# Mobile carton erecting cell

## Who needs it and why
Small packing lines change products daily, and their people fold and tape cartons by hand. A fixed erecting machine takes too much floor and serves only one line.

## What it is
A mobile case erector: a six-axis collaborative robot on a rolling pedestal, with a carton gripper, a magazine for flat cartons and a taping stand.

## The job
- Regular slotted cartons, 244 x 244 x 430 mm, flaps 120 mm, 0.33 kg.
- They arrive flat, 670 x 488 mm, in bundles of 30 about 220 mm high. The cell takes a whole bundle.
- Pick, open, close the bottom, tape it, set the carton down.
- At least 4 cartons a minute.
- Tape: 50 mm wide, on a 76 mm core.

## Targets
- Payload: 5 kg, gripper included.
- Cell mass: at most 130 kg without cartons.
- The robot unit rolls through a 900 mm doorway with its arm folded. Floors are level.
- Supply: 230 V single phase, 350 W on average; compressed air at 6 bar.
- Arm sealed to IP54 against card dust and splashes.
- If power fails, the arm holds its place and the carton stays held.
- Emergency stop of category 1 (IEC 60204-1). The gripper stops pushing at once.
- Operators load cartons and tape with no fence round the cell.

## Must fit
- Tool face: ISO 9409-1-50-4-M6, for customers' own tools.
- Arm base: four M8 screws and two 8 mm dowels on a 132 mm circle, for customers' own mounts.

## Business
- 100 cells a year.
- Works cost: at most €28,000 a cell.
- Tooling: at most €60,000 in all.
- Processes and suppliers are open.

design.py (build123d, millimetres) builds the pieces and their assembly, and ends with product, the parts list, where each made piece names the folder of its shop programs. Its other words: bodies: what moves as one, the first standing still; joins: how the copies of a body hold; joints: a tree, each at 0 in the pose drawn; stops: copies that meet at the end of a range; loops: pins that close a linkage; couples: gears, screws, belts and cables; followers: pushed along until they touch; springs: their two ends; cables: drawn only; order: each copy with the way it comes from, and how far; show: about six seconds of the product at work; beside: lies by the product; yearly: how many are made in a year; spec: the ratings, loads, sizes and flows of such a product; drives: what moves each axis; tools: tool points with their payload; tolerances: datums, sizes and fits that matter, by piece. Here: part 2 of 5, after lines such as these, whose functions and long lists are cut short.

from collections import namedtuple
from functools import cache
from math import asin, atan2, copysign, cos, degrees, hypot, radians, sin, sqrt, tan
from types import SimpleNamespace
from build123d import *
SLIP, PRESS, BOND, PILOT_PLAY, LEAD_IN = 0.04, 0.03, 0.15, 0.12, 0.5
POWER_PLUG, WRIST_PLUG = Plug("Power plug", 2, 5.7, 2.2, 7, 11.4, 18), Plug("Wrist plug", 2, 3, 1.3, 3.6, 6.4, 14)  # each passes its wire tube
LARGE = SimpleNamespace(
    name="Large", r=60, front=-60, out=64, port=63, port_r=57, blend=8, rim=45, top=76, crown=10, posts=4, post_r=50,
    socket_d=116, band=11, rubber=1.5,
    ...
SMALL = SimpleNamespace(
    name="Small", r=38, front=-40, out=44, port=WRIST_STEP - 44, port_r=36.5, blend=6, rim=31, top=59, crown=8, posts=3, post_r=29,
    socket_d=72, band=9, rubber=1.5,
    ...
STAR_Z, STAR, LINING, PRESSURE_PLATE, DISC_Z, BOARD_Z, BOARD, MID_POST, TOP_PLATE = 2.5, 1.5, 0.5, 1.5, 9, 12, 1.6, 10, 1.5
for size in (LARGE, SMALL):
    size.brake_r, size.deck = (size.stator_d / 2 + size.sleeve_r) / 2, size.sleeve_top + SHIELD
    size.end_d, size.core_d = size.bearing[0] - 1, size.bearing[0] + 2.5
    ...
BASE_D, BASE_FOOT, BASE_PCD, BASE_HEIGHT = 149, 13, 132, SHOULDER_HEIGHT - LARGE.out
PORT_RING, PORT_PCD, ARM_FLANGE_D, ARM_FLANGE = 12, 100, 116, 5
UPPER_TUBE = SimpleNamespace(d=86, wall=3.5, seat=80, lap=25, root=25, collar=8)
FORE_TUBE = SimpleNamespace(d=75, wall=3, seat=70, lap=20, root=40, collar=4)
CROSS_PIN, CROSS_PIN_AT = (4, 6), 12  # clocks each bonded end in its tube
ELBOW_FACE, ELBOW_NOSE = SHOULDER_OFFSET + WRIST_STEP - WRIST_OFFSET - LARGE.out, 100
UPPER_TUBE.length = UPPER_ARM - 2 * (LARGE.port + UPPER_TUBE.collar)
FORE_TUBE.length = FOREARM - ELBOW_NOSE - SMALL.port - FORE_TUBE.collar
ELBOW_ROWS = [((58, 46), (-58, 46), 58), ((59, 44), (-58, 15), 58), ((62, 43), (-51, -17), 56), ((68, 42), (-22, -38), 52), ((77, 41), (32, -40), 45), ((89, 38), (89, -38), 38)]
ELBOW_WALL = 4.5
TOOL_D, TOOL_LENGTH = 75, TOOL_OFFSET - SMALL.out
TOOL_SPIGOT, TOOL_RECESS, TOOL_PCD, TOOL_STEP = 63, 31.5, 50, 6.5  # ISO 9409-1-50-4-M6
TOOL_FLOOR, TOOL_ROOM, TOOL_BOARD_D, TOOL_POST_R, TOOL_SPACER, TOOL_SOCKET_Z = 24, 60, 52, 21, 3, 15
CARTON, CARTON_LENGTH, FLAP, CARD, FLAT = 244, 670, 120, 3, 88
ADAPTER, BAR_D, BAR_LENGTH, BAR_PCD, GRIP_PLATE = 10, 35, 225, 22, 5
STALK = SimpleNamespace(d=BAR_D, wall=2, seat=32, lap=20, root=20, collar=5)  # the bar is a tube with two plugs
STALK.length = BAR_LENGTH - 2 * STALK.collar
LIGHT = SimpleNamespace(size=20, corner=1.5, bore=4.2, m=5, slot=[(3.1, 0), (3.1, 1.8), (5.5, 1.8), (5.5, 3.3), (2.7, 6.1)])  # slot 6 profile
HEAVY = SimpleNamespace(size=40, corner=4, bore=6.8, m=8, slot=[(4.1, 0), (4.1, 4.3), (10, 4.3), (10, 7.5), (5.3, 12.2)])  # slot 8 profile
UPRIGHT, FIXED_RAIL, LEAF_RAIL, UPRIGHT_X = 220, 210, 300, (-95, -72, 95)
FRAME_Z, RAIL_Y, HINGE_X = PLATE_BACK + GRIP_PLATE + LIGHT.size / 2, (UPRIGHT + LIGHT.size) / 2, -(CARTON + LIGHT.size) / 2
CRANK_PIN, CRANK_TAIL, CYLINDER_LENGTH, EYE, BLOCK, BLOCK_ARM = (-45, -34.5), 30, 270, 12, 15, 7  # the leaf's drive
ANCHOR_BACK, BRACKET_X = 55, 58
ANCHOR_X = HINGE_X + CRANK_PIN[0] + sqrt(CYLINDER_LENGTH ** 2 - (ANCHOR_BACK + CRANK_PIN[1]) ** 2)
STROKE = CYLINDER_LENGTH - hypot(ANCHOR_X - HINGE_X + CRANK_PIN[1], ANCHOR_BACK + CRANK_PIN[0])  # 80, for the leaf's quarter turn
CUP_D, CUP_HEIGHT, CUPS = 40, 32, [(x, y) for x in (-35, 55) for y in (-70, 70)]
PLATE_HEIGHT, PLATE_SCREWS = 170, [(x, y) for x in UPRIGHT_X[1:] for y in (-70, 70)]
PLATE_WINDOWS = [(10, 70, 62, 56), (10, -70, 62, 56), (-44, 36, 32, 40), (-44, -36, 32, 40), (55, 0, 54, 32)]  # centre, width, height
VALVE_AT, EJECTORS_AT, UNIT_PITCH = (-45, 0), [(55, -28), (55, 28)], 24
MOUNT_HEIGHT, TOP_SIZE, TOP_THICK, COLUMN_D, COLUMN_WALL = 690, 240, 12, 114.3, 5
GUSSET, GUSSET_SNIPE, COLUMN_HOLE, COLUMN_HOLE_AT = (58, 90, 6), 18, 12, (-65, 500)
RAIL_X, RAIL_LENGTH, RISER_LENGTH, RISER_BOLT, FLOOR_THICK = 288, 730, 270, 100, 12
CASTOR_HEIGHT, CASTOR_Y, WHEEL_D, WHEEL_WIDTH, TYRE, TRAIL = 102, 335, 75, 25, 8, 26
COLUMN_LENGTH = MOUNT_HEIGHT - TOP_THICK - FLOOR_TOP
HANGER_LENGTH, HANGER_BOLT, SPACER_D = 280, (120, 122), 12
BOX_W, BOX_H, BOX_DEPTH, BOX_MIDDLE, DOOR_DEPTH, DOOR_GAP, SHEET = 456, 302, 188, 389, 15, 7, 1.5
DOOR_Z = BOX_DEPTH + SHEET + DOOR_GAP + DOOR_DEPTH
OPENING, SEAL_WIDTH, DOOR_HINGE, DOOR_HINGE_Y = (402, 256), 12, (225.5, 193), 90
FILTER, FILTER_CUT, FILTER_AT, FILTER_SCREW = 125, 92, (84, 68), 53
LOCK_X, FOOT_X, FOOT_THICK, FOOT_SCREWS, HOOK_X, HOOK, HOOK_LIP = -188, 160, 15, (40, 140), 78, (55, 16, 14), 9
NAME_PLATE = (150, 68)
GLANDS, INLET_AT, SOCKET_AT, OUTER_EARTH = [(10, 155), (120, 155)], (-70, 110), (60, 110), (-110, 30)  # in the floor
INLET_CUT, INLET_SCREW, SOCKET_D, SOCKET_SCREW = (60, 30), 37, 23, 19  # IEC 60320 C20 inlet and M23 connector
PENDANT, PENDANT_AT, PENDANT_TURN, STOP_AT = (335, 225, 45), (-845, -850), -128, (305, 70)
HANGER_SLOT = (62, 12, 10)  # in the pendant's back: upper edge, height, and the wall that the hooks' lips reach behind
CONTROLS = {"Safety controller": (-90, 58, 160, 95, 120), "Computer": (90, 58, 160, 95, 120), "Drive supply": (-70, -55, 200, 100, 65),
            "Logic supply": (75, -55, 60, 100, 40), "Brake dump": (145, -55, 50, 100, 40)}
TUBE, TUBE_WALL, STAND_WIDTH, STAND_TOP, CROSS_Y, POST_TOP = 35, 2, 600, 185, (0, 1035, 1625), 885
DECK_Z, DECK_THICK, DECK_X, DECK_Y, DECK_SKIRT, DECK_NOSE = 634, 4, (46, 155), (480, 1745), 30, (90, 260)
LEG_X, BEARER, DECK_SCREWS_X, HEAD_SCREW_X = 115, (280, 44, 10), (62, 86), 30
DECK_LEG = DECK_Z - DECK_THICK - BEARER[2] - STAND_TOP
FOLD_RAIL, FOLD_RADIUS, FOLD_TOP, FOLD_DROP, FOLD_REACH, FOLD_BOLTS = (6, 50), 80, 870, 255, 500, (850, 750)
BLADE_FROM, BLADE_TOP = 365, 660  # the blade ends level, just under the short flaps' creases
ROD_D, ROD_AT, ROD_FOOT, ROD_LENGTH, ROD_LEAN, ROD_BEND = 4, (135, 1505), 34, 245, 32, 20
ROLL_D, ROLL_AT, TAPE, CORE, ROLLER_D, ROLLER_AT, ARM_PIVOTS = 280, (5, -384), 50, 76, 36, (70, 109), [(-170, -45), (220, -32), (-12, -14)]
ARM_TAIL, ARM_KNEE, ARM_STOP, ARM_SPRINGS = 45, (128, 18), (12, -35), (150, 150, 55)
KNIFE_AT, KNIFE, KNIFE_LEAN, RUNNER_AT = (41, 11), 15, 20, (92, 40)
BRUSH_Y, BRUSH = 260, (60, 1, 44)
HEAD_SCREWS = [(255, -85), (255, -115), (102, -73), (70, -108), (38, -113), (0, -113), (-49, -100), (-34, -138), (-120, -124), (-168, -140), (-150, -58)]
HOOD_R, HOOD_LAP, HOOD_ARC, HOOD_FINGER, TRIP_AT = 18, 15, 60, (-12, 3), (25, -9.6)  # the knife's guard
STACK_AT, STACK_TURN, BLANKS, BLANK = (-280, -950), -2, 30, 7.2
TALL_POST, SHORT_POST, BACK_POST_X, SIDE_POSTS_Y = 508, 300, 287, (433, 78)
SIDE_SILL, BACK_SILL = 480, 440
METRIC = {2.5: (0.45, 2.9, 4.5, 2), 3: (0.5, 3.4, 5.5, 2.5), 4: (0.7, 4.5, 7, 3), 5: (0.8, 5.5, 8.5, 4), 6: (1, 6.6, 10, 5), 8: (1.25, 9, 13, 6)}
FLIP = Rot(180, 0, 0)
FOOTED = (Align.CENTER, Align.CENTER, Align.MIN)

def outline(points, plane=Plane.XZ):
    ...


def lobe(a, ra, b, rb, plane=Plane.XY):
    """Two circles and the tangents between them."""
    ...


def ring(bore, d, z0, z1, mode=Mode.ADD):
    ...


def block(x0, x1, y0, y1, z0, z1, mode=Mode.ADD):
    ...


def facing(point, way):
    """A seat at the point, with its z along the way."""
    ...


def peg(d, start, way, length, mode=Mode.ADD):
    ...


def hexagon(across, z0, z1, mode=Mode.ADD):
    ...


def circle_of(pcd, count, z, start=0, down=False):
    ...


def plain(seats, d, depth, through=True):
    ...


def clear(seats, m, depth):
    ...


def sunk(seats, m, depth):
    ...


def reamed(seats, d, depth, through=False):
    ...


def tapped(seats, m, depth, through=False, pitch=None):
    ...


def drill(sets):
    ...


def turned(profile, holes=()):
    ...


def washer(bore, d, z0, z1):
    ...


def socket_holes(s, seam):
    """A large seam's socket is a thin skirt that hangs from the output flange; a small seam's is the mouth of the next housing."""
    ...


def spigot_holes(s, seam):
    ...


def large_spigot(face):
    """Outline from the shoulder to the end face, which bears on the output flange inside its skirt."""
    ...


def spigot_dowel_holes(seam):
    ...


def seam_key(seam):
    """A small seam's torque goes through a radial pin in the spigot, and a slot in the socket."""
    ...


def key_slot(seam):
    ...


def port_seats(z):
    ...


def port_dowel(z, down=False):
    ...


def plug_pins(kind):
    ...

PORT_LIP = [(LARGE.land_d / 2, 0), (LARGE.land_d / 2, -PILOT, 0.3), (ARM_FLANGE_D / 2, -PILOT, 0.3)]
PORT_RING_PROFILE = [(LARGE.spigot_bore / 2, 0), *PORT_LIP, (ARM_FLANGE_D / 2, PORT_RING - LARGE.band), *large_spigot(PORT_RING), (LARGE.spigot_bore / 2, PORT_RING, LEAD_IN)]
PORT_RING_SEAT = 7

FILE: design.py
PORT_RING_HOLES = {"top": [plain(port_seats(PORT_RING), 7.5, PORT_RING - PORT_RING_SEAT, False), clear(port_seats(PORT_RING_SEAT), LARGE.m, PORT_RING_SEAT),
                           spigot_dowel_holes(Pos(0, 0, PORT_RING))],
                   "jig": [spigot_holes(LARGE, Pos(0, 0, PORT_RING)), reamed(port_dowel(0, True), LARGE.m + 0.02, 5.5)]}


def make_port_ring():
    return turned(PORT_RING_PROFILE, sum(PORT_RING_HOLES.values(), []))


def cross_pin_holes(d, *stations):
    return reamed([facing((d / 2, 0, z), (1, 0, 0)) for z in stations], CROSS_PIN[0], CROSS_PIN[1], True)


def plug_pin_hole(t):
    return cross_pin_holes(t.seat, t.collar + CROSS_PIN_AT)


def tube_pin_holes(t):
    return [cross_pin_holes(t.d, CROSS_PIN_AT, t.length - CROSS_PIN_AT)]


def tube_plug(t):
    """Collar and bonded plug of a link tube's end piece."""
    return [(t.d / 2, t.collar), ((t.seat - BOND) / 2, t.collar), ((t.seat - BOND) / 2, t.collar + t.lap, 1), (t.seat / 2 - 4, t.collar + t.lap, LEAD_IN)]


ARM_FLANGE_PROFILE = [(UPPER_TUBE.seat / 2 - 4, 0, LEAD_IN), *PORT_LIP, (ARM_FLANGE_D / 2, ARM_FLANGE, 1), (UPPER_TUBE.d / 2, ARM_FLANGE, 2), *tube_plug(UPPER_TUBE)]
ARM_FLANGE_HOLES = [clear([seat * FLIP for seat in port_seats(0)], LARGE.m, ARM_FLANGE), reamed(port_dowel(0, True), LARGE.m + 0.02, ARM_FLANGE, True)]


def make_arm_flange():
    return turned(ARM_FLANGE_PROFILE, [*ARM_FLANGE_HOLES, plug_pin_hole(UPPER_TUBE)])


FOREARM_END_PROFILE = [(SMALL.spigot_bore / 2, 0.5 - SMALL.band, LEAD_IN), ((SMALL.spigot - SLIP) / 2, 0.5 - SMALL.band, LEAD_IN), ((SMALL.spigot - SLIP) / 2, 0), (FORE_TUBE.d / 2, 0),
                       *tube_plug(FORE_TUBE), (FORE_TUBE.seat / 2 - 4, FORE_TUBE.collar), (SMALL.spigot_bore / 2, FORE_TUBE.collar, LEAD_IN)]
FOREARM_KEY = seam_key(Rot(0, 0, 180))
FOREARM_END_HOLES = [spigot_holes(SMALL, Pos()), FOREARM_KEY, plug_pin_hole(FORE_TUBE)]


def make_forearm_end():
    return turned(FOREARM_END_PROFILE, FOREARM_END_HOLES)


def link_tube_profile(t):
    seat, bore, lap, root = t.seat / 2, t.d / 2 - t.wall, t.lap + 1, t.root + 1
    return [(seat, 0, LEAD_IN), (t.d / 2, 0, 0.3), (t.d / 2, t.length, 0.3), (seat, t.length, LEAD_IN), (seat, t.length - lap), (bore, t.length - lap), (bore, root), (seat, root)]


def make_upper_arm_tube():
    return turned(link_tube_profile(UPPER_TUBE), tube_pin_holes(UPPER_TUBE))


def make_forearm_tube():
    return turned(link_tube_profile(FORE_TUBE), tube_pin_holes(FORE_TUBE))


ELBOW_SEAM, ELBOW_ROOT = Pos(0, 0, ELBOW_FACE), Pos(ELBOW_NOSE, 0, 0) * Rot(0, 90, 0)
# At the seam and at the forearm's root: radius of the cored mouth, radius and length of the collar
ELBOW_MOUTHS = [(LARGE.spigot_bore / 2 - 2, ELBOW_ROWS[0][2] + 0.5, ELBOW_FACE - ELBOW_ROWS[0][0][1]), (FORE_TUBE.seat / 2 - 4.5, ELBOW_ROWS[-1][2] + 0.5, ELBOW_NOSE - ELBOW_ROWS[-1][0][0])]
ELBOW_HOLES = {"seam": [spigot_dowel_holes(ELBOW_SEAM)],
               "jig": [spigot_holes(LARGE, ELBOW_SEAM), reamed([ELBOW_ROOT * facing((FORE_TUBE.seat / 2, 0, CROSS_PIN_AT), (1, 0, 0))], *CROSS_PIN, True)]}


@cache
def elbow_body(inset=0):
    sections = []
    for inner, outer, half_width in ELBOW_ROWS:
        a, b = Vector(inner[0], 0, inner[1]), Vector(outer[0], 0, outer[1])
        plane = Plane(origin=(a + b) / 2, x_dir=a - b, z_dir=(a - b).cross(Vector(0, 1, 0)))
        sections.append(Wire([Edge.make_ellipse((a - b).length / 2 - inset, half_width - inset, plane, start, start + 180) for start in (90, 270)]))
    return Solid.make_loft(sections)


def make_elbow_bend():
    """A spigot for the elbow's output, and a long one that the forearm tube is bonded on."""
    s, bore, spigot = LARGE, LARGE.spigot_bore / 2, (FORE_TUBE.seat - BOND) / 2
    with BuildPart() as piece:
        add(elbow_body())
        add(elbow_body(ELBOW_WALL), mode=Mode.SUBTRACT)
        cored, collar, depth = ELBOW_MOUTHS[0]
        add(ELBOW_SEAM * turned([*large_spigot(0), (bore, 0), (bore, -s.band), (cored, -s.band), (cored, -depth), (collar, -depth), (collar, -s.band)]))
        cored, collar, depth = ELBOW_MOUTHS[1]
        add(ELBOW_ROOT * turned([(cored, FORE_TUBE.root), (spigot, FORE_TUBE.root, LEAD_IN), (spigot, 0), (collar, 0), (collar, -depth), (cored, -depth)]))
        drill(sum(ELBOW_HOLES.values(), []))
    return piece.part


TOOL_PROFILE = [(0, TOOL_FLOOR), (TOOL_ROOM / 2, TOOL_FLOOR), (TOOL_ROOM / 2, SMALL.band), (SMALL.spigot / 2, SMALL.band), (SMALL.spigot / 2, 0, LEAD_IN), (SMALL.socket_d / 2, 0, 0.3),
                (SMALL.socket_d / 2, SMALL.band), (TOOL_D / 2, SMALL.band, 0.3), (TOOL_D / 2, TOOL_LENGTH - TOOL_STEP, 2), (TOOL_SPIGOT / 2, TOOL_LENGTH - TOOL_STEP),
                (TOOL_SPIGOT / 2, TOOL_LENGTH, LEAD_IN), (TOOL_RECESS / 2, TOOL_LENGTH, LEAD_IN), (TOOL_RECESS / 2, TOOL_LENGTH - TOOL_STEP), (0, TOOL_LENGTH - TOOL_STEP)]
TOOL_SOCKET = facing((0, TOOL_D / 2, TOOL_SOCKET_Z), (0, 1, 0))
TOOL_HOLES = {"face": [tapped(circle_of(TOOL_PCD, 4, TOOL_LENGTH, 45), 6, 8), reamed(circle_of(TOOL_PCD, 1, TOOL_LENGTH, 90), 6, 6.5)],
              "jig": [socket_holes(SMALL, FLIP), tapped([TOOL_SOCKET], 8, (TOOL_D - TOOL_ROOM) / 2 + 0.5, True, 1), tapped(circle_of(2 * TOOL_POST_R, 2, TOOL_FLOOR, down=True), 3, 6.5)]}


def make_tool_flange():
    with BuildPart() as piece:
        revolve(outline(TOOL_PROFILE), Axis.Z)
        key_slot(FLIP)
        drill(sum(TOOL_HOLES.values(), []))
    return piece.part


def make_board_spacer():
    return washer(3.2, 6, 0, TOOL_SPACER)


TOOL_PLUGS = {"power": Pos(0, 2) * Rot(0, 0, 180), "bus": Pos(0, -6), "socket": Pos(0, 18) * Rot(0, 0, -90)}


def make_tool_board():
    return turned([(0, 0), (TOOL_BOARD_D / 2, 0), (TOOL_BOARD_D / 2, BOARD), (0, BOARD)],
                  [plain(circle_of(2 * TOOL_POST_R, 2, BOARD), 3.2, BOARD), plain([TOOL_PLUGS["power"] * Pos(*at, BOARD) for at in plug_pins(WRIST_PLUG)], WRIST_PLUG.hole, BOARD)])


HOSE_D = 14


def strap(d, width):
    """Round a link tube and the hose beside it."""
    hose = ((d + HOSE_D) / 2 + 1, 0)
    with BuildPart() as piece:
        extrude(lobe((0, 0), d / 2 + 2, hose, HOSE_D / 2 + 3), width / 2, both=True)
        extrude(lobe((0, 0), d / 2, hose, HOSE_D / 2 + 1), width / 2, both=True, mode=Mode.SUBTRACT)
    return piece.part


def make_upper_arm_strap():
    return strap(UPPER_TUBE.d, 14)


def make_wide_strap():
    return strap(UPPER_TUBE.d, 20)


def make_forearm_strap():
    return strap(FORE_TUBE.d, 14)


# ======== Slotted profiles

def profile_section(p, cells=1):
    """The section in XY, one cell wide and so many cells along y."""
    with BuildSketch() as sketch:
        RectangleRounded(p.size, p.size * cells, p.corner)
        slot = outline([(x, -depth) for x, depth in p.slot] + [(-x, -depth) for x, depth in reversed(p.slot)], Plane.XY)
        middles = [(k - (cells - 1) / 2) * p.size for k in range(cells)]
        ends = [Rot(0, 0, turn) * Pos(0, p.size * cells / 2) for turn in (0, 180)]
        with Locations(*ends, *[Pos(0, y) * Rot(0, 0, turn) * Pos(0, p.size / 2) for y in middles for turn in (90, 270)]):
            add(slot, mode=Mode.SUBTRACT)
        with Locations(*[(0, y) for y in middles]):
            Circle(p.bore / 2, mode=Mode.SUBTRACT)
        if cells > 1:
            RectangleRounded(p.size - 8, 13, 2, mode=Mode.SUBTRACT)
    return sketch.sketch


Bar = namedtuple("Bar", "profile length holes cells", defaults=(1,))


def bolt_ways(p, stations, way=(0, 1, 0)):
    """Cross holes whose screw heads lie sunk on the floor of the slot on that side."""
    floor, side = p.slot[-1][1], Vector(way)
    return [plain([facing(side * p.size / 2 + (0, 0, z), way) for z in stations], METRIC[p.m][2] + 1, floor, False),
            clear([facing(side * (p.size / 2 - floor) + (0, 0, z), way) for z in stations], p.m, p.size - floor)]


def end_threads(p, length, ends):
    return [tapped([facing((0, 0, end * length / 2), (0, 0, end)) for end in ends], p.m, 3 * p.m)]


SIDE_SILL_MIDDLE = 2 * CARTON + HEAVY.size - SIDE_SILL / 2
BARS = {"Upright": Bar(LIGHT, UPRIGHT, end_threads(LIGHT, UPRIGHT, (-1, 1))),
        "Fixed rail": Bar(LIGHT, FIXED_RAIL, bolt_ways(LIGHT, UPRIGHT_X)),
        "Leaf rail": Bar(LIGHT, LEAF_RAIL, bolt_ways(LIGHT, [end * (LEAF_RAIL - LIGHT.size) / 2 for end in (-1, 1)])),
        "Castor rail": Bar(HEAVY, RAIL_LENGTH, bolt_ways(HEAVY, (-RISER_BOLT, RISER_BOLT))),
        "Riser": Bar(HEAVY, RISER_LENGTH, [clear([facing((0, HEAVY.size, z), (0, 1, 0)) for z in (-RISER_BOLT, RISER_BOLT)], 8, 2 * HEAVY.size)], 2),
        "Tall magazine post": Bar(HEAVY, TALL_POST - HEAVY.size, end_threads(HEAVY, TALL_POST - HEAVY.size, (-1,))),
        "Short magazine post": Bar(HEAVY, SHORT_POST - HEAVY.size, end_threads(HEAVY, SHORT_POST - HEAVY.size, (-1,))),
        "Side sill": Bar(HEAVY, SIDE_SILL, bolt_ways(HEAVY, [y - SIDE_SILL_MIDDLE for y in SIDE_POSTS_Y]) + bolt_ways(HEAVY, [(SIDE_SILL - HEAVY.size) / 2], (1, 0, 0))),
        "Back sill": Bar(HEAVY, BACK_SILL, bolt_ways(HEAVY, [BACK_POST_X - CARTON_LENGTH + BACK_SILL / 2]) + end_threads(HEAVY, BACK_SILL, (1,)))}


def profile_bar(name):
    bar = BARS[name]
    with BuildPart() as piece:
        extrude(profile_section(bar.profile, bar.cells), bar.length / 2, both=True)
        drill(bar.holes)
    return piece.part


def make_upright():
    return profile_bar("Upright")


def make_fixed_rail():
    return profile_bar("Fixed rail")


def make_leaf_rail():
    return profile_bar("Leaf rail")


def make_castor_rail():
    return profile_bar("Castor rail")


def make_riser():
    return profile_bar("Riser")


def make_tall_magazine_post():
    return profile_bar("Tall magazine post")


def make_short_magazine_post():
    return profile_bar("Short magazine post")


def make_side_sill():
    return profile_bar("Side sill")


def make_back_sill():
    return profile_bar("Back sill")


def slot_nut(p):
    """Lies along x in a slot whose mouth is z = 0."""
    (neck, _), (_, lip), (wide, _), (_, knee), (foot, floor) = p.slot
    side = [(neck - 0.2, -0.6), (neck - 0.2, -lip), (wide - 0.5, -lip), (wide - 0.5, -knee), (foot + 0.2, 0.7 - floor)]
    with BuildPart() as piece:
        extrude(outline(side + [(-y, z) for y, z in reversed(side)], Plane.YZ), 1.2 * p.m, both=True)
        ring(0, p.m, -floor, 0, Mode.SUBTRACT)
    return piece.part


def make_light_slot_nut():
    return slot_nut(LIGHT)


def make_heavy_slot_nut():
    return slot_nut(HEAVY)


def make_rail_end_cap():
    with BuildPart() as piece:
        with BuildSketch():
            RectangleRounded(HEAVY.size, HEAVY.size, HEAVY.corner)
        extrude(amount=4)
        ring(0, HEAVY.bore + PRESS, -10, 0)
    return piece.part


# ======== Gripper

def bar_seats(z, down=False):
    return circle_of(BAR_PCD, 4, z, 45, down)


def bar_dowel(z, down=False):
    return circle_of(BAR_PCD, 1, z, 180, down)


BAR_SLOT, BAR_SLOT_DEPTH = (5, 4 + SLIP), 5.5


def bar_slot(z):
    """A plug's pilot centres the plate, so its dowel lies in a radial slot and only clocks it."""
    with BuildSketch(Plane(bar_dowel(z)[0]), mode=Mode.PRIVATE) as slot:
        SlotOverall(*BAR_SLOT)
    extrude(slot.sketch, -BAR_SLOT_DEPTH, mode=Mode.SUBTRACT)


ADAPTER_PROFILE = [(0, -4), ((TOOL_RECESS - SLIP) / 2, -4, LEAD_IN), ((TOOL_RECESS - SLIP) / 2, 0), (TOOL_SPIGOT / 2, 0, LEAD_IN), (TOOL_SPIGOT / 2, ADAPTER, LEAD_IN),
                   (5, ADAPTER, LEAD_IN), (5, ADAPTER - 4), (0, ADAPTER - 4)]
ADAPTER_HOLES = [clear(circle_of(TOOL_PCD, 4, ADAPTER, 45), 6, ADAPTER), reamed(circle_of(TOOL_PCD, 1, ADAPTER, 90), 6.02, ADAPTER, True)]
ADAPTER_SINKS = [sunk(bar_seats(-4, True), 4, ADAPTER + 4)]


def make_adapter_plate():
    with BuildPart() as piece:
        revolve(outline(ADAPTER_PROFILE), Axis.Z)
        drill(ADAPTER_HOLES + ADAPTER_SINKS)
        bar_slot(ADAPTER)
    return piece.part


def make_extension_bar():
    return turned(link_tube_profile(STALK), tube_pin_holes(STALK))


BAR_PLUG_PROFILE = [(0, -3), (5 - SLIP / 2, -3, LEAD_IN), (5 - SLIP / 2, 0), (BAR_D / 2, 0, LEAD_IN), *tube_plug(STALK)[:-1], (0, STALK.collar + STALK.lap)]
BAR_PLUG_HOLES = [tapped(bar_seats(0, True), 4, 13), reamed(bar_dowel(0, True), 4, 5.2),
                  reamed(plug_pin_hole(STALK).seats, CROSS_PIN[0], 5)]


def make_bar_plug():
    return turned(BAR_PLUG_PROFILE, BAR_PLUG_HOLES)


def unit_seats(at, z):
    return [Pos(at[0] + side * UNIT_PITCH / 2, at[1], z) for side in (-1, 1)]


CUP_PLATE_HOLES = [tapped([Pos(x, y, GRIP_PLATE) for x, y in CUPS], 10, GRIP_PLATE, True, 1), reamed([Pos(0, 0, GRIP_PLATE)], 10, GRIP_PLATE, True),
                   clear(bar_seats(GRIP_PLATE), 4, GRIP_PLATE)]


def make_cup_plate():
    with BuildPart() as piece:
        with BuildSketch():
            with Locations(((UPRIGHT_X[1] + UPRIGHT_X[2]) / 2, 0)):
                RectangleRounded(UPRIGHT_X[2] - UPRIGHT_X[1] + LIGHT.size, PLATE_HEIGHT, 6)
            for x, y, width, height in PLATE_WINDOWS:
                with Locations((x, y)):
                    RectangleRounded(width, height, 8, mode=Mode.SUBTRACT)
        extrude(amount=GRIP_PLATE)
        drill([clear([Pos(x, y, GRIP_PLATE) for x, y in PLATE_SCREWS], 5, GRIP_PLATE),
               clear([seat for at in (VALVE_AT, *EJECTORS_AT) for seat in unit_seats(at, GRIP_PLATE)], 4, GRIP_PLATE), *CUP_PLATE_HOLES])
        bar_slot(GRIP_PLATE)
    return piece.part


BLOCK_FOOT = (UPRIGHT_X[0] - HINGE_X - 8, UPRIGHT_X[1] - HINGE_X + 10)
BLOCK_HOLES = [clear([Pos(x - HINGE_X, 0, 0) * FLIP for x in UPRIGHT_X[:2]], 5, BLOCK), reamed([Pos(0, 0, BLOCK - BLOCK_ARM) * FLIP], 12, BLOCK_ARM, True)]


def make_hinge_block():
    with BuildPart() as piece:
        block(-LIGHT.size / 2, BLOCK_FOOT[1], -LIGHT.size / 2, LIGHT.size / 2, 0, BLOCK)
        block(-LIGHT.size, BLOCK_FOOT[0], -LIGHT.size, LIGHT.size, 0, BLOCK - BLOCK_ARM, Mode.SUBTRACT)
        drill(BLOCK_HOLES)
    return piece.part


SLEEVE_LENGTH = BLOCK - GRIP_PLATE + 0.5
SLEEVE_PROFILE = [(2.75, 0), (8, 0, 0.3), (8, 1.7), (4.97, 1.7), (4.97, SLEEVE_LENGTH, LEAD_IN), (2.75, SLEEVE_LENGTH)]


def make_hinge_pin():
    return turned(SLEEVE_PROFILE)


def make_hinge_bush():
    return turned([(5.02, -1, LEAD_IN), (8, -1), (8, 0), (6 + PRESS / 2, 0), (6 + PRESS / 2, BLOCK_ARM, 0.3), (5.02, BLOCK_ARM)])


FINGER_STRIP, STRIP_SCREWS = (2 * RAIL_Y + LIGHT.size, LIGHT.size, 12), (-70, 70)
STRIP_AT = Plane(origin=(UPRIGHT_X[0] - LIGHT.size / 2, 0, FRAME_Z), x_dir=(0, 1, 0), z_dir=(-1, 0, 0)).location


def make_finger_strip():
    """Fills the gap beside the leaf's hinge to 5 mm, too narrow for a finger; the turning leaf clears it by 0.9 mm."""
    length, width, thick = FINGER_STRIP
    return plate(length, width, thick, 1, [plain([Pos(y, 0, thick) for y in STRIP_SCREWS], 10.5, thick - GRIP_PLATE, False),
                                           clear([Pos(y, 0, GRIP_PLATE) for y in STRIP_SCREWS], 5, GRIP_PLATE)])


CRANK_HOLES = [tapped([Pos(*CRANK_PIN, GRIP_PLATE)], 5, GRIP_PLATE, True)]


def make_crank():
    """Its knee leaves a finger room: with the leaf open the outer leg stands 28 off the fixed rail, and the inner one no nearer than the hub."""
    knee = (CRANK_PIN[0], 0)
    with BuildPart() as piece:
        extrude(lobe((0, 0), 9, knee, 7), GRIP_PLATE)
        extrude(lobe(knee, 7, CRANK_PIN, 7), GRIP_PLATE)
        extrude(lobe((0, 0), 10, (0, CRANK_TAIL), 8), GRIP_PLATE)
        drill([clear([Pos(0, y, GRIP_PLATE) for y in (0, CRANK_TAIL)], 5, GRIP_PLATE), *CRANK_HOLES])
    return piece.part


BRACKET_EYE = (ANCHOR_X - BRACKET_X, -ANCHOR_BACK)
BRACKET_HOLES = [tapped([Pos(*BRACKET_EYE, GRIP_PLATE)], 5, GRIP_PLATE, True)]


def make_cylinder_bracket():
    with BuildPart() as piece:
        extrude(lobe((-UNIT_PITCH / 2, 0), 9, (UNIT_PITCH / 2, 0), 9), GRIP_PLATE)
        extrude(lobe((UNIT_PITCH / 2, 0), 9, BRACKET_EYE, 7), GRIP_PLATE)
        drill([clear(unit_seats((0, 0), GRIP_PLATE), 5, GRIP_PLATE), *BRACKET_HOLES])
    return piece.part


PISTON_D, PISTON_OUT, PISTON, CYLINDER_CAP, CYLINDER_TUBE = 12, 120, 10, 19, 13.5


def make_cylinder_barrel():
    """ISO 6432, bore 12: from its rear eye along x."""
    with BuildPart() as piece:
        block(-7, 16, -7, 7, 0.2 - EYE / 2, EYE / 2 - 0.2)
        for d, start, end in ((CYLINDER_CAP, 14, 31), (CYLINDER_TUBE, 31, 119), (CYLINDER_CAP, 119, 135), (16, 135, 150)):
            peg(d, (start, 0, 0), (1, 0, 0), end - start)
        peg(PISTON_D, (PISTON_OUT, 0, 0), (-1, 0, 0), STROKE + PISTON, Mode.SUBTRACT)
        peg(6.08, (PISTON_OUT, 0, 0), (1, 0, 0), 40, Mode.SUBTRACT)
        Cylinder(3.03, EYE, mode=Mode.SUBTRACT)
    return piece.part


def make_cylinder_rod():
    with BuildPart() as piece:
        peg(PISTON_D - 0.08, (PISTON_OUT, 0, 0), (-1, 0, 0), PISTON)
        peg(6, (PISTON_OUT, 0, 0), (1, 0, 0), CYLINDER_LENGTH - PISTON_OUT)
        peg(10, (CYLINDER_LENGTH, 0, 0), (-1, 0, 0), 30)
        with Locations((CYLINDER_LENGTH, 0, 0)):
            Cylinder(9, EYE - 0.4)
            Cylinder(3.03, EYE, mode=Mode.SUBTRACT)
    return piece.part


def make_shoulder_screw():
    """ISO 7379, 6 x 12, M5: its shoulder bears on z = 0."""
    with BuildPart() as piece:
        ring(0, 5, -9.5, 0)
        ring(0, 5.98, 0, EYE)
        ring(0, 10, EYE, EYE + 4.5)
        hexagon(3, EYE + 2, EYE + 4.5, Mode.SUBTRACT)
    return piece.part


def make_suction_cup():
    r = CUP_D / 2
    return turned([(4, 6), (9, 6), (9, 11), (r - 1, 16), (r - 8, 22), (r, CUP_HEIGHT), (r - 2, CUP_HEIGHT), (r - 10.5, 22), (r - 5, 16.5), (4, 13)])


def make_cup_stem():
    with BuildPart() as piece:
        hexagon(14, 0, 6)
        for d, z0, z1 in ((8, 6, 13), (10, -GRIP_PLATE, 0), (8, -14, -GRIP_PLATE)):
            ring(0, d, z0, z1)
        ring(0, 3, -14, 13, Mode.SUBTRACT)
    return piece.part


VALVE, EJECTOR = (36, 64, 30), (50, 18, 24)


def air_unit(size):
    with BuildPart() as piece:
        Box(*size, align=FOOTED)
        fillet(piece.edges().filter_by(Axis.Z), 2)
        drill([tapped([seat * FLIP for seat in unit_seats((0, 0), 0)], 4, 9, True)])
    return piece.part


def make_valve_block():
    with BuildPart() as piece:
        add(air_unit(VALVE))
        for y in (-22, 22):
            block(-14, 14, y - 7, y + 7, VALVE[2], VALVE[2] + 16)  # coils
    return piece.part


def make_ejector():
    with BuildPart() as piece:
        add(air_unit(EJECTOR))
        peg(12, (EJECTOR[0] / 2, 0, 12), (1, 0, 0), 18)  # silencer
        block(4, 22, -7, 7, EJECTOR[2], EJECTOR[2] + 10)  # vacuum switch
    return piece.part


PANELS = {side: Rot(0, 0, 90 * k) for k, side in enumerate(("front", "near", "back", "far"))}
CREASES = {side: turn * Pos(CARTON / 2 - CARD, 0, FLAP - CARTON_LENGTH / 2 - k % 2 * (CARD + 0.5)) for k, (side, turn) in enumerate(PANELS.items())}


def carton_panel(side, wrap):
    """A wall of the regular slotted carton with its top flap, along z, down to the crease of its bottom flap. wrap: what it takes of a corner."""
    inner, top = CARTON / 2 - CARD, CARTON_LENGTH / 2
    with BuildPart() as piece:
        block(inner, inner + CARD, -inner - wrap, inner, CREASES[side].position.Z, top - FLAP)
        block(inner, inner + CARD, 1 - inner, inner - 1, top - FLAP, top)
        with Locations((CARTON / 2, 0, top - FLAP - 2)):
            Box(2, CARTON, 2, mode=Mode.SUBTRACT)  # score
    return piece.part


def make_carton():
    return carton_panel("near", CARD)


def make_carton_side():
    return carton_panel("front", 0)


def make_carton_flap():
    with BuildPart() as piece:
        Box(CARD, CARTON - 2 * CARD - 2, FLAP - CARD, align=(Align.MIN, Align.CENTER, Align.MAX))
    return piece.part


def make_blank_stack():
    with BuildPart() as piece:
        block(2, CARTON_LENGTH - 2, 2, 2 * CARTON - 2, 0, BLANKS * BLANK - 2)
        with Locations(*[(0, 0, k * BLANK) for k in range(BLANKS)]):
            Box(CARTON_LENGTH, 2 * CARTON, 2 * CARD, align=Align.MIN)
        with Locations((CARTON_LENGTH / 2, CARTON)), GridLocations(CARTON_LENGTH, CARTON, 2, 3):
            Box(2 * FLAP, 8, BLANKS * BLANK, align=FOOTED, mode=Mode.SUBTRACT)  # slots between the flaps
        with Locations(*[(CARTON_LENGTH / 2, y, k * BLANK + 2 * CARD) for k in range(BLANKS) for y in (0, 2 * CARTON)]):
            Box(CARTON_LENGTH, 12, BLANK - 2 * CARD, align=FOOTED, mode=Mode.SUBTRACT)
        with Locations((CARTON_LENGTH / 2, CARTON, (BLANKS - 1) * BLANK + 2 * CARD)):
            Box(CARTON_LENGTH, 2, 1, mode=Mode.SUBTRACT)  # scores
            with GridLocations(CARTON_LENGTH - 2 * FLAP - 4, 0, 2, 1):
                Box(2, 2 * CARTON, 1, mode=Mode.SUBTRACT)
    return piece.part


# ======== Pedestal

FLOOR_HOLES = [tapped([Pos(x, y, FLOOR_THICK) for x in (-RAIL_X, RAIL_X) for y in (-RISER_BOLT, RISER_BOLT)], 8, FLOOR_THICK, True)]
MOUNT_HOLES = [tapped(circle_of(BASE_PCD, 4, TOP_THICK, 45), 8, TOP_THICK, True), reamed(circle_of(BASE_PCD, 2, TOP_THICK, 90), 8, TOP_THICK, True)]


def plate(length, width, thick, corner, holes=(), vent=0):
    with BuildPart() as piece:
        with BuildSketch():
            RectangleRounded(length, width, corner)
            if vent:
                Circle(vent / 2, mode=Mode.SUBTRACT)
        extrude(amount=thick)
        drill(holes)
    return piece.part


def make_floor_plate():
    return plate(2 * RAIL_X + HEAVY.size, RISER_LENGTH, FLOOR_THICK, 4, FLOOR_HOLES, vent=20)


def make_mounting_plate():
    return plate(TOP_SIZE, TOP_SIZE, TOP_THICK, 4, MOUNT_HOLES)


def make_gusset():
    """From the corner between column and plate; the snipe clears the weld and the dowel's hole."""
    width, height, thick = GUSSET
    with BuildPart() as piece:
        extrude(outline([(0, 0, GUSSET_SNIPE), (width, 0), (width, -thick), (thick, -height), (0, -height)], Plane.XY), thick)
    return piece.part


COLUMN_HOLES = [plain([Rot(0, 0, COLUMN_HOLE_AT[0]) * facing((COLUMN_D / 2, 0, COLUMN_HOLE_AT[1]), (1, 0, 0))], COLUMN_HOLE, COLUMN_WALL + 1)]


def make_column():
    with BuildPart() as piece:
        ring(COLUMN_D - 2 * COLUMN_WALL, COLUMN_D, 0, COLUMN_LENGTH)
        drill(COLUMN_HOLES)
    return piece.part


WHEEL_AT = (-TRAIL, 0, WHEEL_D / 2 - CASTOR_HEIGHT)


def make_castor_stem():
    return turned([(0, 11), (4, 11, LEAD_IN), (4, 0), (21, 0, 2), (21, -6), (5, -6), (5, -11.1), (9, -11.1), (9, -14), (0, -14)])


def make_castor_fork():
    with BuildPart() as piece:
        extrude(outline([(22, -6.05), (20, -24), (-TRAIL + 9, WHEEL_AT[2] - 9, 4), (-TRAIL - 10, WHEEL_AT[2] - 9, 4), (-TRAIL - 14, -24), (-68, -22), (-68, -12), (-30, -6.05)]), 19, both=True)
        extrude(outline([(30, -11), (30, -90), (-70, -90), (-70, -16), (-30, -11)]), 16, both=True, mode=Mode.SUBTRACT)
        ring(0, 10.1, -12, 0, Mode.SUBTRACT)
        peg(8, Vector(WHEEL_AT) - (0, 19, 0), (0, 1, 0), 38)
        for side in (-1, 1):
            peg(13, Vector(WHEEL_AT) + (0, 19 * side, 0), (0, side, 0), 4)
    return piece.part

def make_castor_wheel():
    with BuildPart() as piece:
        Cylinder(WHEEL_D / 2 - TYRE, WHEEL_WIDTH)
        for side in (-1, 1):
            ring(20, WHEEL_D - 22, side * 8, side * 13, Mode.SUBTRACT)
        Cylinder(8, 31.6)
        Cylinder(4.05, 32, mode=Mode.SUBTRACT)
    return piece.part


def make_castor_tyre():
    """Rubber grips the floor, so that the locked pedestal keeps its place when the arm stops hard."""
    with BuildPart() as piece:
        Cylinder(WHEEL_D / 2, WHEEL_WIDTH)
        fillet(piece.edges().filter_by(GeomType.CIRCLE), 6)
        Cylinder(WHEEL_D / 2 - TYRE, WHEEL_WIDTH, mode=Mode.SUBTRACT)
    return piece.part


def make_castor_pedal():
    with BuildPart() as piece:
        extrude(outline([(-68, -14), (-68, -70), (-84, -76), (-98, -58), (-84, -40), (-82, -16)]), 17, both=True)
        fillet(piece.edges().filter_by(Axis.Y).filter_by(lambda e: e.center().X < -70), 6)
    return piece.part


REGULATOR_PORT, AIR_VALVES_X = 95, (31, 53)


def make_air_regulator():
    """Shut-off valve, filter and regulator on a foot."""
    with BuildPart() as piece:
        block(-18, 18, -50, 50, 0, 5)
        ring(0, 32, 5, REGULATOR_PORT - 20)
        block(-20, 20, -24, 24, REGULATOR_PORT - 20, REGULATOR_PORT + 20)
        ring(0, 28, REGULATOR_PORT + 20, REGULATOR_PORT + 50)
        peg(36, (-20, 0, REGULATOR_PORT), (-1, 0, 0), 14)
        drill([clear([Pos(0, y, 5) for y in (-38, 38)], 8, 5)])
    return piece.part


def air_valve():
    """A module on the regulator's side, with its coil on top and its silencer below."""
    with BuildPart() as piece:
        Box(AIR_VALVES_X[1] - AIR_VALVES_X[0], 48, 40)
        block(-8, 8, -14, 14, 20, 48)
        ring(0, 12, -40, -20)
    return piece.part


def make_dump_valve():
    return air_valve()


def make_vacuum_valve():
    return air_valve()


# ======== Control box

def tray(depth):
    """A back wall on z = 0 with four sides bent up; the inside radius is one thickness."""
    with BuildPart() as piece:
        for plane, half, other in ((Plane.XZ, BOX_W / 2, BOX_H / 2), (Plane.YZ, BOX_H / 2, BOX_W / 2)):
            with BuildSketch(plane):
                with Locations((0, depth)):
                    RectangleRounded(2 * half, 2 * depth, 2 * SHEET)
                    RectangleRounded(2 * (half - SHEET), 2 * (depth - SHEET), SHEET, mode=Mode.SUBTRACT)
                    Rectangle(2 * half, depth, align=(Align.CENTER, Align.MIN), mode=Mode.SUBTRACT)
            extrude(amount=other - 2 * SHEET, both=True)
            with BuildSketch(plane):
                with Locations(*[(side * (half - SHEET / 2), depth / 2 + 1.5 * SHEET) for side in (-1, 1)]):
                    Rectangle(SHEET, depth - 3 * SHEET)
            extrude(amount=other - SHEET - 0.3, both=True)  # the sides close up at the corners
    return piece.part


def side_seat(side, y, z):
    """On the outside of the box's right (1) or left (-1) wall, with its x toward the door."""
    return Plane(origin=(side * BOX_W / 2, y, z), x_dir=(0, 0, 1), z_dir=(side, 0, 0)).location


def floor_seat(x, z):
    return Plane(origin=(x, -BOX_H / 2, z), x_dir=(1, 0, 0), z_dir=(0, -1, 0)).location


def flange_seats(x, z):
    return [Pos(side * x, 0, z) for side in (-1, 1)]


def control_seats(name):
    x, y, width, height, _ = CONTROLS[name]
    return [Pos(side * (width / 2 - 12), side * (height / 2 - 20), 0) * FLIP for side in (-1, 1)]


HANGER_SEATS = [Pos(x * HANGER_BOLT[0], y * HANGER_BOLT[1], SHEET) for x in (-1, 1) for y in (-1, 1)]
SHELL_HOLES = [clear(HANGER_SEATS, 6, SHEET), clear([floor_seat(x, z) for x in (-FOOT_X, FOOT_X) for z in FOOT_SCREWS], 5, SHEET),
               clear([Pos(*CONTROLS[name][:2]) * seat for name in CONTROLS for seat in control_seats(name)], 4, SHEET),
               clear([side_seat(side, *FILTER_AT) * Pos(x, 0) for side in (-1, 1) for x in (-FILTER_SCREW, FILTER_SCREW)], 4, SHEET),
               plain([floor_seat(*at) for at in GLANDS], 16.3, SHEET), plain([floor_seat(*SOCKET_AT)], SOCKET_D + 0.5, SHEET),
               clear([floor_seat(*at) * seat for at, x in ((INLET_AT, INLET_SCREW), (SOCKET_AT, SOCKET_SCREW)) for seat in flange_seats(x, 0)], 4, SHEET)]
DOOR_SCREW_Z = 8
DOOR_HOLES = [plain([Pos(LOCK_X, 0, SHEET)], 16.3, SHEET), clear([side_seat(1, -y - up, DOOR_SCREW_Z) for y in (-DOOR_HINGE_Y, DOOR_HINGE_Y) for up in (6, 18)], 3, SHEET)]


def make_box_shell():
    with BuildPart() as piece:
        add(tray(BOX_DEPTH))
        with Locations((0, *FILTER_AT)):
            Box(BOX_W, FILTER_CUT, FILTER_CUT, mode=Mode.SUBTRACT)
        with Locations(floor_seat(*INLET_AT)):
            Box(*INLET_CUT, 2 * SHEET, mode=Mode.SUBTRACT)
        drill(SHELL_HOLES)
    return piece.part


def make_box_door():
    with BuildPart() as piece:
        add(tray(DOOR_DEPTH))
        drill(DOOR_HOLES)
    return piece.part


def door_surround(width, height, corner, thick):
    with BuildPart() as piece:
        with BuildSketch():
            RectangleRounded(width, height, corner)
            RectangleRounded(*OPENING, 8, mode=Mode.SUBTRACT)
        extrude(amount=thick)
    return piece.part


def make_box_frame():
    return door_surround(BOX_W, BOX_H, 2, SHEET)


def make_door_seal():
    """23 mm of soft foam, drawn as the shut door squeezes it"""
    return door_surround(OPENING[0] + 2 * SEAL_WIDTH, OPENING[1] + 2 * SEAL_WIDTH, 8 + SEAL_WIDTH, DOOR_GAP + DOOR_DEPTH - SHEET)


def make_door_hinge_pin():
    """Fixed half, about the hinge's axis y."""
    with BuildPart() as piece:
        peg(6.6, (0, 0, 0), (0, -1, 0), 24)
        peg(3.5, (0, 0, 0), (0, 1, 0), 24.2)
        peg(6.6, (0, 24.2, 0), (0, 1, 0), 2)
        block(-11, 0, -24, 0, BOX_DEPTH + SHEET - DOOR_HINGE[1], -1)
    return piece.part


DOOR_LEAF_SEATS = [facing((BOX_W / 2 - SHEET - DOOR_HINGE[0], y, DOOR_Z - DOOR_SCREW_Z - DOOR_HINGE[1]), (1, 0, 0)) for y in (6, 18)]


def make_door_hinge_leaf():
    face = BOX_W / 2 - SHEET - DOOR_HINGE[0]
    with BuildPart() as piece:
        peg(6.6, (0, 0.1, 0), (0, 1, 0), 24)
        block(face - 4, face, 0.1, 24.1, 0, 15)
        peg(3.6, (0, 0, 0), (0, 1, 0), 25, Mode.SUBTRACT)
        drill([tapped(DOOR_LEAF_SEATS, 3, 4, True)])
    return piece.part


def make_lock_housing():
    return turned([(4.05, 4), (12, 4, 1.5), (12, 0), (8, 0), (8, -18), (4.05, -18)])


CAM_FACE, CAM, CAM_SQUARE, CAM_PLAY = BOX_DEPTH - DOOR_Z, 4, 7, 0.25
CAM_RAMP, CAM_WASHER = 3, 1
CAM_SEAT = Pos(0, 0, CAM_FACE - CAM) * FLIP
CAM_THREAD = tapped([CAM_SEAT * Pos(0, 0, -LEAD_IN)], 4, 10, True)


def make_lock_insert():
    with BuildPart() as piece:
        ring(0, 8, CAM_FACE, 4.1)
        ring(0, 13, 4.1, 6)
        ring(0, 12, CAM_FACE, -18.1)
        block(-2, 2, -6, 6, 6, 12)
        with Locations(Pos(0, 0, CAM_FACE) * FLIP):
            Box(CAM_SQUARE, CAM_SQUARE, CAM - LEAD_IN, align=FOOTED)  # shorter than the cam is thick, so that the screw clamps it
        drill([CAM_THREAD])
    return piece.part


def make_lock_cam():
    """The ramp on its leading edge draws the door onto the seal."""
    with BuildPart() as piece:
        extrude(lobe((0, 0), 8, (-15, 0), 6), CAM)
        Box(CAM_SQUARE + CAM_PLAY, CAM_SQUARE + CAM_PLAY, CAM, align=FOOTED, mode=Mode.SUBTRACT)
        extrude(outline([(0, CAM), (6, CAM - CAM_RAMP), (9, CAM - CAM_RAMP), (9, CAM)], Plane.YZ.offset(-8)), -15, mode=Mode.SUBTRACT)
    return piece.part


def make_cam_washer():
    return washer(4.3, 12, 0, CAM_WASHER)


INLET_THREADS, SOCKET_THREADS = (tapped(flange_seats(x, -SHEET), 4, 7, True) for x in (INLET_SCREW, SOCKET_SCREW))
COUPLING, MAINS_PLUG, MAINS_PLUG_AT = tapped([Pos(0, 0, 14)], SOCKET_D, 8, pitch=1), (28, 20), Pos(-11, 0, -14)


def make_mains_inlet():
    """Set in from inside and screwed from outside; its well and its rocker face out through the floor."""
    with BuildPart() as piece:
        block(-INLET_SCREW - 6, INLET_SCREW + 6, -18, 18, -SHEET - 7, -SHEET)
        block(0.3 - INLET_CUT[0] / 2, INLET_CUT[0] / 2 - 0.3, 0.3 - INLET_CUT[1] / 2, INLET_CUT[1] / 2 - 0.3, -30, 1)
        extrude(outline([(-10, 1), (10, 1), (10, 7), (0, 3), (-10, 3)], Plane.YZ.offset(11)), 14)
        with Locations(MAINS_PLUG_AT):
            Box(*MAINS_PLUG, 20, align=FOOTED, mode=Mode.SUBTRACT)
        drill([INLET_THREADS])
    return piece.part


def make_mains_plug():
    with BuildPart() as piece:
        with BuildSketch():
            RectangleRounded(MAINS_PLUG[0] + PRESS, MAINS_PLUG[1] + PRESS, 2)
        extrude(amount=48)
        ring(0, 13, 48, 68)
    return piece.part


def make_arm_socket():
    with BuildPart() as piece:
        block(-SOCKET_SCREW - 6, SOCKET_SCREW + 6, -15, 15, -SHEET - 7, -SHEET)
        ring(0, SOCKET_D, -22, 14)
        drill([SOCKET_THREADS])
    return piece.part


def make_arm_plug():
    return turned([(0, 14), (SOCKET_D / 2, 14), (SOCKET_D / 2, 6), (13.5, 6, 1), (13.5, 28, 1), (12, 28), (12, 52, 3), (7, 52), (7, 60), (0, 60)])


def make_panel_nut():
    with BuildPart() as piece:
        hexagon(21, 0, 4)
        ring(0, 16, 0, 4, Mode.SUBTRACT)
    return piece.part


def make_cable_gland():
    with BuildPart() as piece:
        revolve(outline([(0, -8), (8, -8), (8, 0), (7.6, 0), (7.6, 5.5), (10.6, 5.5), (10.6, 19), (7.6, 25), (0, 25)]), Axis.Z)
        hexagon(19, 0, 3.5)
        ring(0, 10, -8, 25, Mode.SUBTRACT)
    return piece.part


LUG, LOCK_WASHER = 0.8, 0.6


def make_earth_lug():
    with BuildPart() as piece:
        extrude(lobe((0, 0), 5, (12, 0), 2.5), LUG)
        peg(5, (9, 0, 2.7), (1, 0, 0), 9)
        ring(0, 5.3, 0, 1, Mode.SUBTRACT)
    return piece.part


def make_lock_washer():
    return washer(5.3, 10, 0, LOCK_WASHER)


STUD_FLANGE, STUD = 2, 8


def make_earth_stud():
    return turned([(0, 0), (6.5, 0), (6.5, STUD_FLANGE), (2.5, STUD_FLANGE), (2.5, STUD_FLANGE + STUD, LEAD_IN), (0, STUD_FLANGE + STUD)])


def make_teach_pendant():
    """Lies on its back, along x from its cable's sleeve."""
    length, width, thick = PENDANT
    with BuildPart() as piece:
        with BuildSketch():
            RectangleRounded(length, width, 22, align=(Align.MIN, Align.CENTER))
        extrude(amount=thick)
        fillet(piece.edges().filter_by(Axis.Z, reverse=True), 6)
        block(24, 270, -92, 92, thick - 2, thick, Mode.SUBTRACT)  # screen
        edge, height, wall = HANGER_SLOT
        hanger = [(edge - height, 0), (edge, 0), (edge, wall), (edge + HOOK_LIP, wall), (edge + HOOK_LIP, HOOK[2] + 1), (edge - height, HOOK[2] + 1)]
        extrude(outline(hanger, Plane.YZ.offset(length / 2)), HOOK_X + HOOK[0] / 2 + 10, both=True, mode=Mode.SUBTRACT)  # it hangs on the door's hooks by this slot
        peg(14, (0, 0, 15), (-1, 0, 0), 25)
    return piece.part


def make_stop_button():
    return turned([(0, 0), (15, 0), (15, 4), (9, 4), (9, 10), (16, 10), (16, 20, 4), (0, 20)])


FILTER_SEATS = [Pos(x, 0, 0) * FLIP for x in (-FILTER_SCREW, FILTER_SCREW)]


def make_filter_fan():
    with BuildPart() as piece:
        with BuildSketch():
            RectangleRounded(FILTER, FILTER, 6)
        extrude(amount=9.5)
        chamfer(piece.faces().sort_by(Axis.Z)[-1].edges(), 2)
        with Locations((0, 0, 9.5)), GridLocations(0, 9, 1, 11):
            Box(FILTER_CUT, 4, 6, mode=Mode.SUBTRACT)  # louvres
        with Locations((0, 0, -32)):
            Box(FILTER_CUT - 1, FILTER_CUT - 1, 32, align=FOOTED)
        ring(34, FILTER_CUT - 8, -32, 7, Mode.SUBTRACT)
        drill([tapped(FILTER_SEATS, 4, 8, True)])
    return piece.part


FOOT_HOLES = [tapped([facing((z, 0, FOOT_THICK / 2), (0, 1, 0)) for z in FOOT_SCREWS], 5, 10)]


def make_box_foot():
    with BuildPart() as piece:
        with BuildSketch() as sketch:
            Polygon((20, 0), (5, -52), (-20, -58), (-20, -72), (24, -72), (42, -22), (138, -22), (156, -72), (200, -72), (200, -58), (175, -52), (160, 0), align=None)
            fillet(sketch.vertices(), 5)
        extrude(amount=FOOT_THICK)
        drill(FOOT_HOLES)
    return piece.part


def make_pendant_hook():
    """Along x: one leg lies on the door, the ledge stands out from it, and its lip turns up."""
    (length, leg, out), lip = HOOK, HOOK_LIP - SHEET
    with BuildPart() as piece:
        with BuildSketch(Plane.YZ) as sketch:
            Polygon((-leg, 0), (0, 0), (0, out - SHEET), (lip, out - SHEET), (lip, out), (-SHEET, out), (-SHEET, SHEET), (-leg, SHEET), align=None)
            for corner, radius in (((0, 0), 2 * SHEET), ((-SHEET, SHEET), SHEET), ((-SHEET, out), 2 * SHEET), ((0, out - SHEET), SHEET)):
                fillet(sketch.vertices().sort_by_distance((*corner, 0))[0], radius)
        extrude(amount=length / 2, both=True)
    return piece.part


def make_name_plate():
    return plate(*NAME_PLATE, 1, 3)


def control_unit(name):
    _, _, width, height, depth = CONTROLS[name]
    with BuildPart() as piece:
        Box(width, height, depth, align=FOOTED)
        with Locations((0, 12 - height / 2, depth)), GridLocations(14, 0, int(width / 16), 1):
            Box(12, 16, 10, align=FOOTED)  # terminal blocks
        drill([tapped(control_seats(name), 4, 8, True)])
    return piece.part


def make_safety_controller():
    return control_unit("Safety controller")


def make_computer():
    return control_unit("Computer")


def make_drive_supply():
    return control_unit("Drive supply")


def make_logic_supply():
    return control_unit("Logic supply")


def make_brake_dump():
    return control_unit("Brake dump")


# ======== Taping stand

def sleeved(*stations):
    """M6 bolt ways across a tube. The wide hole takes a spacer, so that the bolt doesn't crush the tube."""
    return [plain([facing((0, TUBE / 2, z), (0, 1, 0)) for z in stations], SPACER_D + 0.5, TUBE_WALL), clear([facing((0, -TUBE / 2, z), (0, -1, 0)) for z in stations], 6, TUBE_WALL)]


def make_tube_spacer():
    return washer(6.4, SPACER_D, TUBE_WALL - TUBE, 0)


# Square tubes, along z from 0: length and holes
TUBES = {"Long tube": (CROSS_Y[2] - TUBE, []), "End tube": (STAND_WIDTH, []), "Middle tube": (STAND_WIDTH - 2 * TUBE, []), "Stand foot": (STAND_TOP - TUBE - 3, []), "Deck leg": (DECK_LEG, []),
         "Rail post": (POST_TOP - STAND_TOP, sleeved(*[z - STAND_TOP for z in FOLD_BOLTS])),
         "Box hanger": (HANGER_LENGTH, sleeved(*[HANGER_LENGTH / 2 + side * HANGER_BOLT[0] for side in (-1, 1)]))}
for shut_in in ("Long tube", "Middle tube", "Deck leg"):
    TUBES[shut_in][1].append(plain([facing((0, TUBE / 2, 70), (0, 1, 0))], 4, TUBE_WALL))  # vent for welding


def square_tube(name):
    length, holes = TUBES[name]
    with BuildPart() as piece:
        with BuildSketch():
            RectangleRounded(TUBE, TUBE, TUBE_WALL + 1)
            RectangleRounded(TUBE - 2 * TUBE_WALL, TUBE - 2 * TUBE_WALL, 1, mode=Mode.SUBTRACT)
        extrude(amount=length)
        drill(holes)
    return piece.part


def make_long_tube():
    return square_tube("Long tube")


def make_end_tube():
    return square_tube("End tube")


def make_middle_tube():
    return square_tube("Middle tube")


def make_stand_foot():
    return square_tube("Stand foot")


def make_deck_leg():
    return square_tube("Deck leg")


def make_rail_post():
    return square_tube("Rail post")


def make_box_hanger():
    return square_tube("Box hanger")


def make_tube_plug():
    with BuildPart() as piece:
        with BuildSketch():
            RectangleRounded(TUBE, TUBE, TUBE_WALL + 1)
        extrude(amount=3)
        with BuildSketch():
            RectangleRounded(TUBE - 2 * TUBE_WALL + PRESS, TUBE - 2 * TUBE_WALL + PRESS, 1.5)
            Rectangle(TUBE - 9, TUBE - 9, mode=Mode.SUBTRACT)
        extrude(amount=-12)
    return piece.part


BEARER_HOLES = [tapped([Pos(side * x, 0, BEARER[2]) for side in (-1, 1) for x in (HEAD_SCREW_X, *DECK_SCREWS_X)], 4, BEARER[2], True)]


def make_deck_bearer():
    return plate(*BEARER, 3, BEARER_HOLES)


def deck_seats(side):
    return [Pos(side * x, y - DECK_Y[0], 0) for x in DECK_SCREWS_X for y in CROSS_Y[1:]]


def deck(side):
    """A plate with its top on z = 0, from its nose along y, and a skirt down its outer edge. The slanted nose folds a long flap."""
    inner, outer = side * DECK_X[0], side * DECK_X[1]
    skirt = outer - side * DECK_THICK
    with BuildPart() as piece:
        extrude(outline([(inner, 0), (outer, 0), (outer, -DECK_SKIRT), (skirt, -DECK_SKIRT), (skirt, -DECK_THICK), (inner, -DECK_THICK)]), DECK_Y[1] - DECK_Y[0], dir=(0, 1, 0))
        for x, z, radius in ((outer, 0, 2.5 * DECK_THICK), (skirt, -DECK_THICK, 1.5 * DECK_THICK)):
            fillet(piece.edges().filter_by(Axis.Y).sort_by_distance((x, 0, z))[0], radius)
        extrude(outline([(inner, 0), (inner + side * DECK_NOSE[0], 0), (inner, DECK_NOSE[1])], Plane.XY), -DECK_THICK, mode=Mode.SUBTRACT)
        drill([sunk(deck_seats(side), 4, DECK_THICK)])
        if side > 0:
            drill([clear([Pos(ROD_AT[0], ROD_AT[1] - DECK_Y[0], 0)], ROD_D, DECK_THICK)])
    return piece.part


def make_near_deck():
    return deck(-1)


def make_far_deck():
    return deck(1)


BLADE_LEVEL = BLADE_TOP - FOLD_RAIL[0] / 2 - FOLD_TOP
FOLD_PATH = [(0, 0), (0, -FOLD_DROP), (BLADE_FROM, BLADE_LEVEL), (FOLD_REACH, BLADE_LEVEL)]
FOLD_HOLES = [sunk([facing((0, FOLD_RAIL[0] / 2, z - FOLD_TOP), (0, 1, 0)) for z in FOLD_BOLTS], 6, FOLD_RAIL[0])]


def make_folding_rail():
    """The bend tucks in both short flaps; the blade holds them up until the long flaps have closed under it."""
    with BuildPart() as piece:
        with BuildLine(Plane.YZ):
            FilletPolyline(*FOLD_PATH, radius=FOLD_RADIUS)
        with BuildSketch():
            Rectangle(FOLD_RAIL[1], FOLD_RAIL[0])
        sweep()
        drill(FOLD_HOLES)
    return piece.part


def make_guide_rod():
    with BuildPart() as piece:
        with BuildLine(Plane.YZ):
            FilletPolyline((0, 0), (0, ROD_FOOT), (ROD_LENGTH * sin(radians(ROD_LEAN)), ROD_FOOT + ROD_LENGTH * cos(radians(ROD_LEAN))), radius=ROD_BEND)
        with BuildSketch():
            Circle(ROD_D / 2)
        sweep()
    return piece.part


HEAD_HALF = (CROSS_Y[2] - CROSS_Y[1]) / 2
HEAD_SEATS = [Pos(x, y, 0) for x in (-HEAD_SCREW_X, HEAD_SCREW_X) for y in (-HEAD_HALF, HEAD_HALF)]
ARM_FRAMES = [Pos(0, *at) * Rot(0, 0, turn) for at, turn in zip(ARM_PIVOTS, (0, 180, 0))]


def make_tape_head_frame():
    """Side plates, lugs, shafts and the roll's bracket; z = 0 is the deck."""
    with BuildPart() as piece:
        for side in (-1, 1):
            extrude(outline([(-268, 0), (268, 0), (268, -127), (20, -127), (-20, -148), (-185, -148), (-185, -30), (-268, -20)], Plane.YZ.offset(side * 41.5)), 1.5, both=True)
            for y, z in HEAD_SCREWS:
                peg(9, (side * 43, y, z), (side, 0, 0), 2.5)  # screw heads
            block(-43, 43, side * 255, side * (HEAD_HALF + 14), -DECK_THICK, 0)
        for frame, spring in zip(ARM_FRAMES, ARM_SPRINGS):
            for d, at, length in ((12, (0, 0), 92), (8, ARM_STOP, 20), (6, (spring, -ARM_TAIL), 92)):  # pivot, stop and spring anchor
                peg(d, (frame * Pos(0, *at)).position - (46, 0, 0), (1, 0, 0), length)
        foot = (TRIP_AT[0] - 2, ARM_PIVOTS[2][1] - ARM_TAIL)
        for a, ra, b in ((TRIP_AT, 2, foot), (foot, 4, (ARM_PIVOTS[2][0] + ARM_SPRINGS[2], foot[1]))):
            extrude(lobe(a, ra, b, 4, Plane.YZ.offset(33)), 3)  # the post that trips the knife's guard
        block(-43, -36, ROLL_AT[0] - 20, ROLL_AT[0] + 34, ROLL_AT[1] - 25, -120)
        peg(12, (-50, *ROLL_AT), (1, 0, 0), 80)
        peg(20, (25.2, *ROLL_AT), (1, 0, 0), 5)
        block(-43, -38, -168, -148, -425, -140)  # arm of the tension roller
        peg(16, (-38, -158, -415), (1, 0, 0), 66)
        drill([sunk(HEAD_SEATS, 4, DECK_THICK)])
    return piece.part


def make_wiping_brush():
    """Wipes the tape down as the carton bends it over."""
    with BuildPart() as piece:
        Box(*BRUSH, align=(Align.CENTER, Align.MAX, Align.MIN))
    return piece.part


def sprung_arm(radius, half, thick, *path):
    with BuildPart() as piece:
        for x in (-half, half - thick):
            for start, end in zip([(0, 0), *path], path):
                extrude(lobe(start, radius + 2, end, radius, Plane.YZ.offset(x)), thick)
            extrude(lobe((0, 0), 8, (0, -ARM_TAIL), 8, Plane.YZ.offset(x)), thick)
        peg(18, (-39.8, 0, 0), (1, 0, 0), 79.6)
        peg(6, (-half, 0, -ARM_TAIL), (1, 0, 0), 2 * half)
        peg(12.1, (-40, 0, 0), (1, 0, 0), 80, Mode.SUBTRACT)
    return piece.part


def make_roller_arm():
    """Cranked, so that the roller reaches round the carton's edge."""
    with BuildPart() as piece:
        add(sprung_arm(9, 34, 4, ARM_KNEE, ROLLER_AT))
        peg(8, (-34, *ROLLER_AT), (1, 0, 0), 68)
    return piece.part


GUARD_AT = Pos(0, *KNIFE_AT) * Rot(KNIFE_LEAN + HOOD_LAP, 0, 0)
GUARD_LEGS = [((-35.6, -2.6, 0), (-35.6, -3.4, 10)), ((-31.4, 2.3, -1.2), (-31.4, 7.2, 10))]  # of its spring: on the arm's stop, and on the hood's pin


def make_knife_arm():
    """Its runners reach on past the bevelled blade. The carton holds them down until 65 mm of tape stand out behind it, for the rear roller to wipe up."""
    with BuildPart() as piece:
        add(sprung_arm(9, 39.5, 2.5, RUNNER_AT))
        peg(4, (-37, *KNIFE_AT), (1, 0, 0), 74)
        blade = Plane(GUARD_AT * Rot(-HOOD_LAP, 0, 0) * Plane.YZ.location)
        extrude(outline([(-0.75, 0), (0.75, 0), (0.75, KNIFE), (-0.75, KNIFE - 3.5)], blade), 28, both=True)
        peg(3, point(GUARD_AT, -37, -1.5, 8), (1, 0, 0), 8)  # the hood's stop
    return piece.part
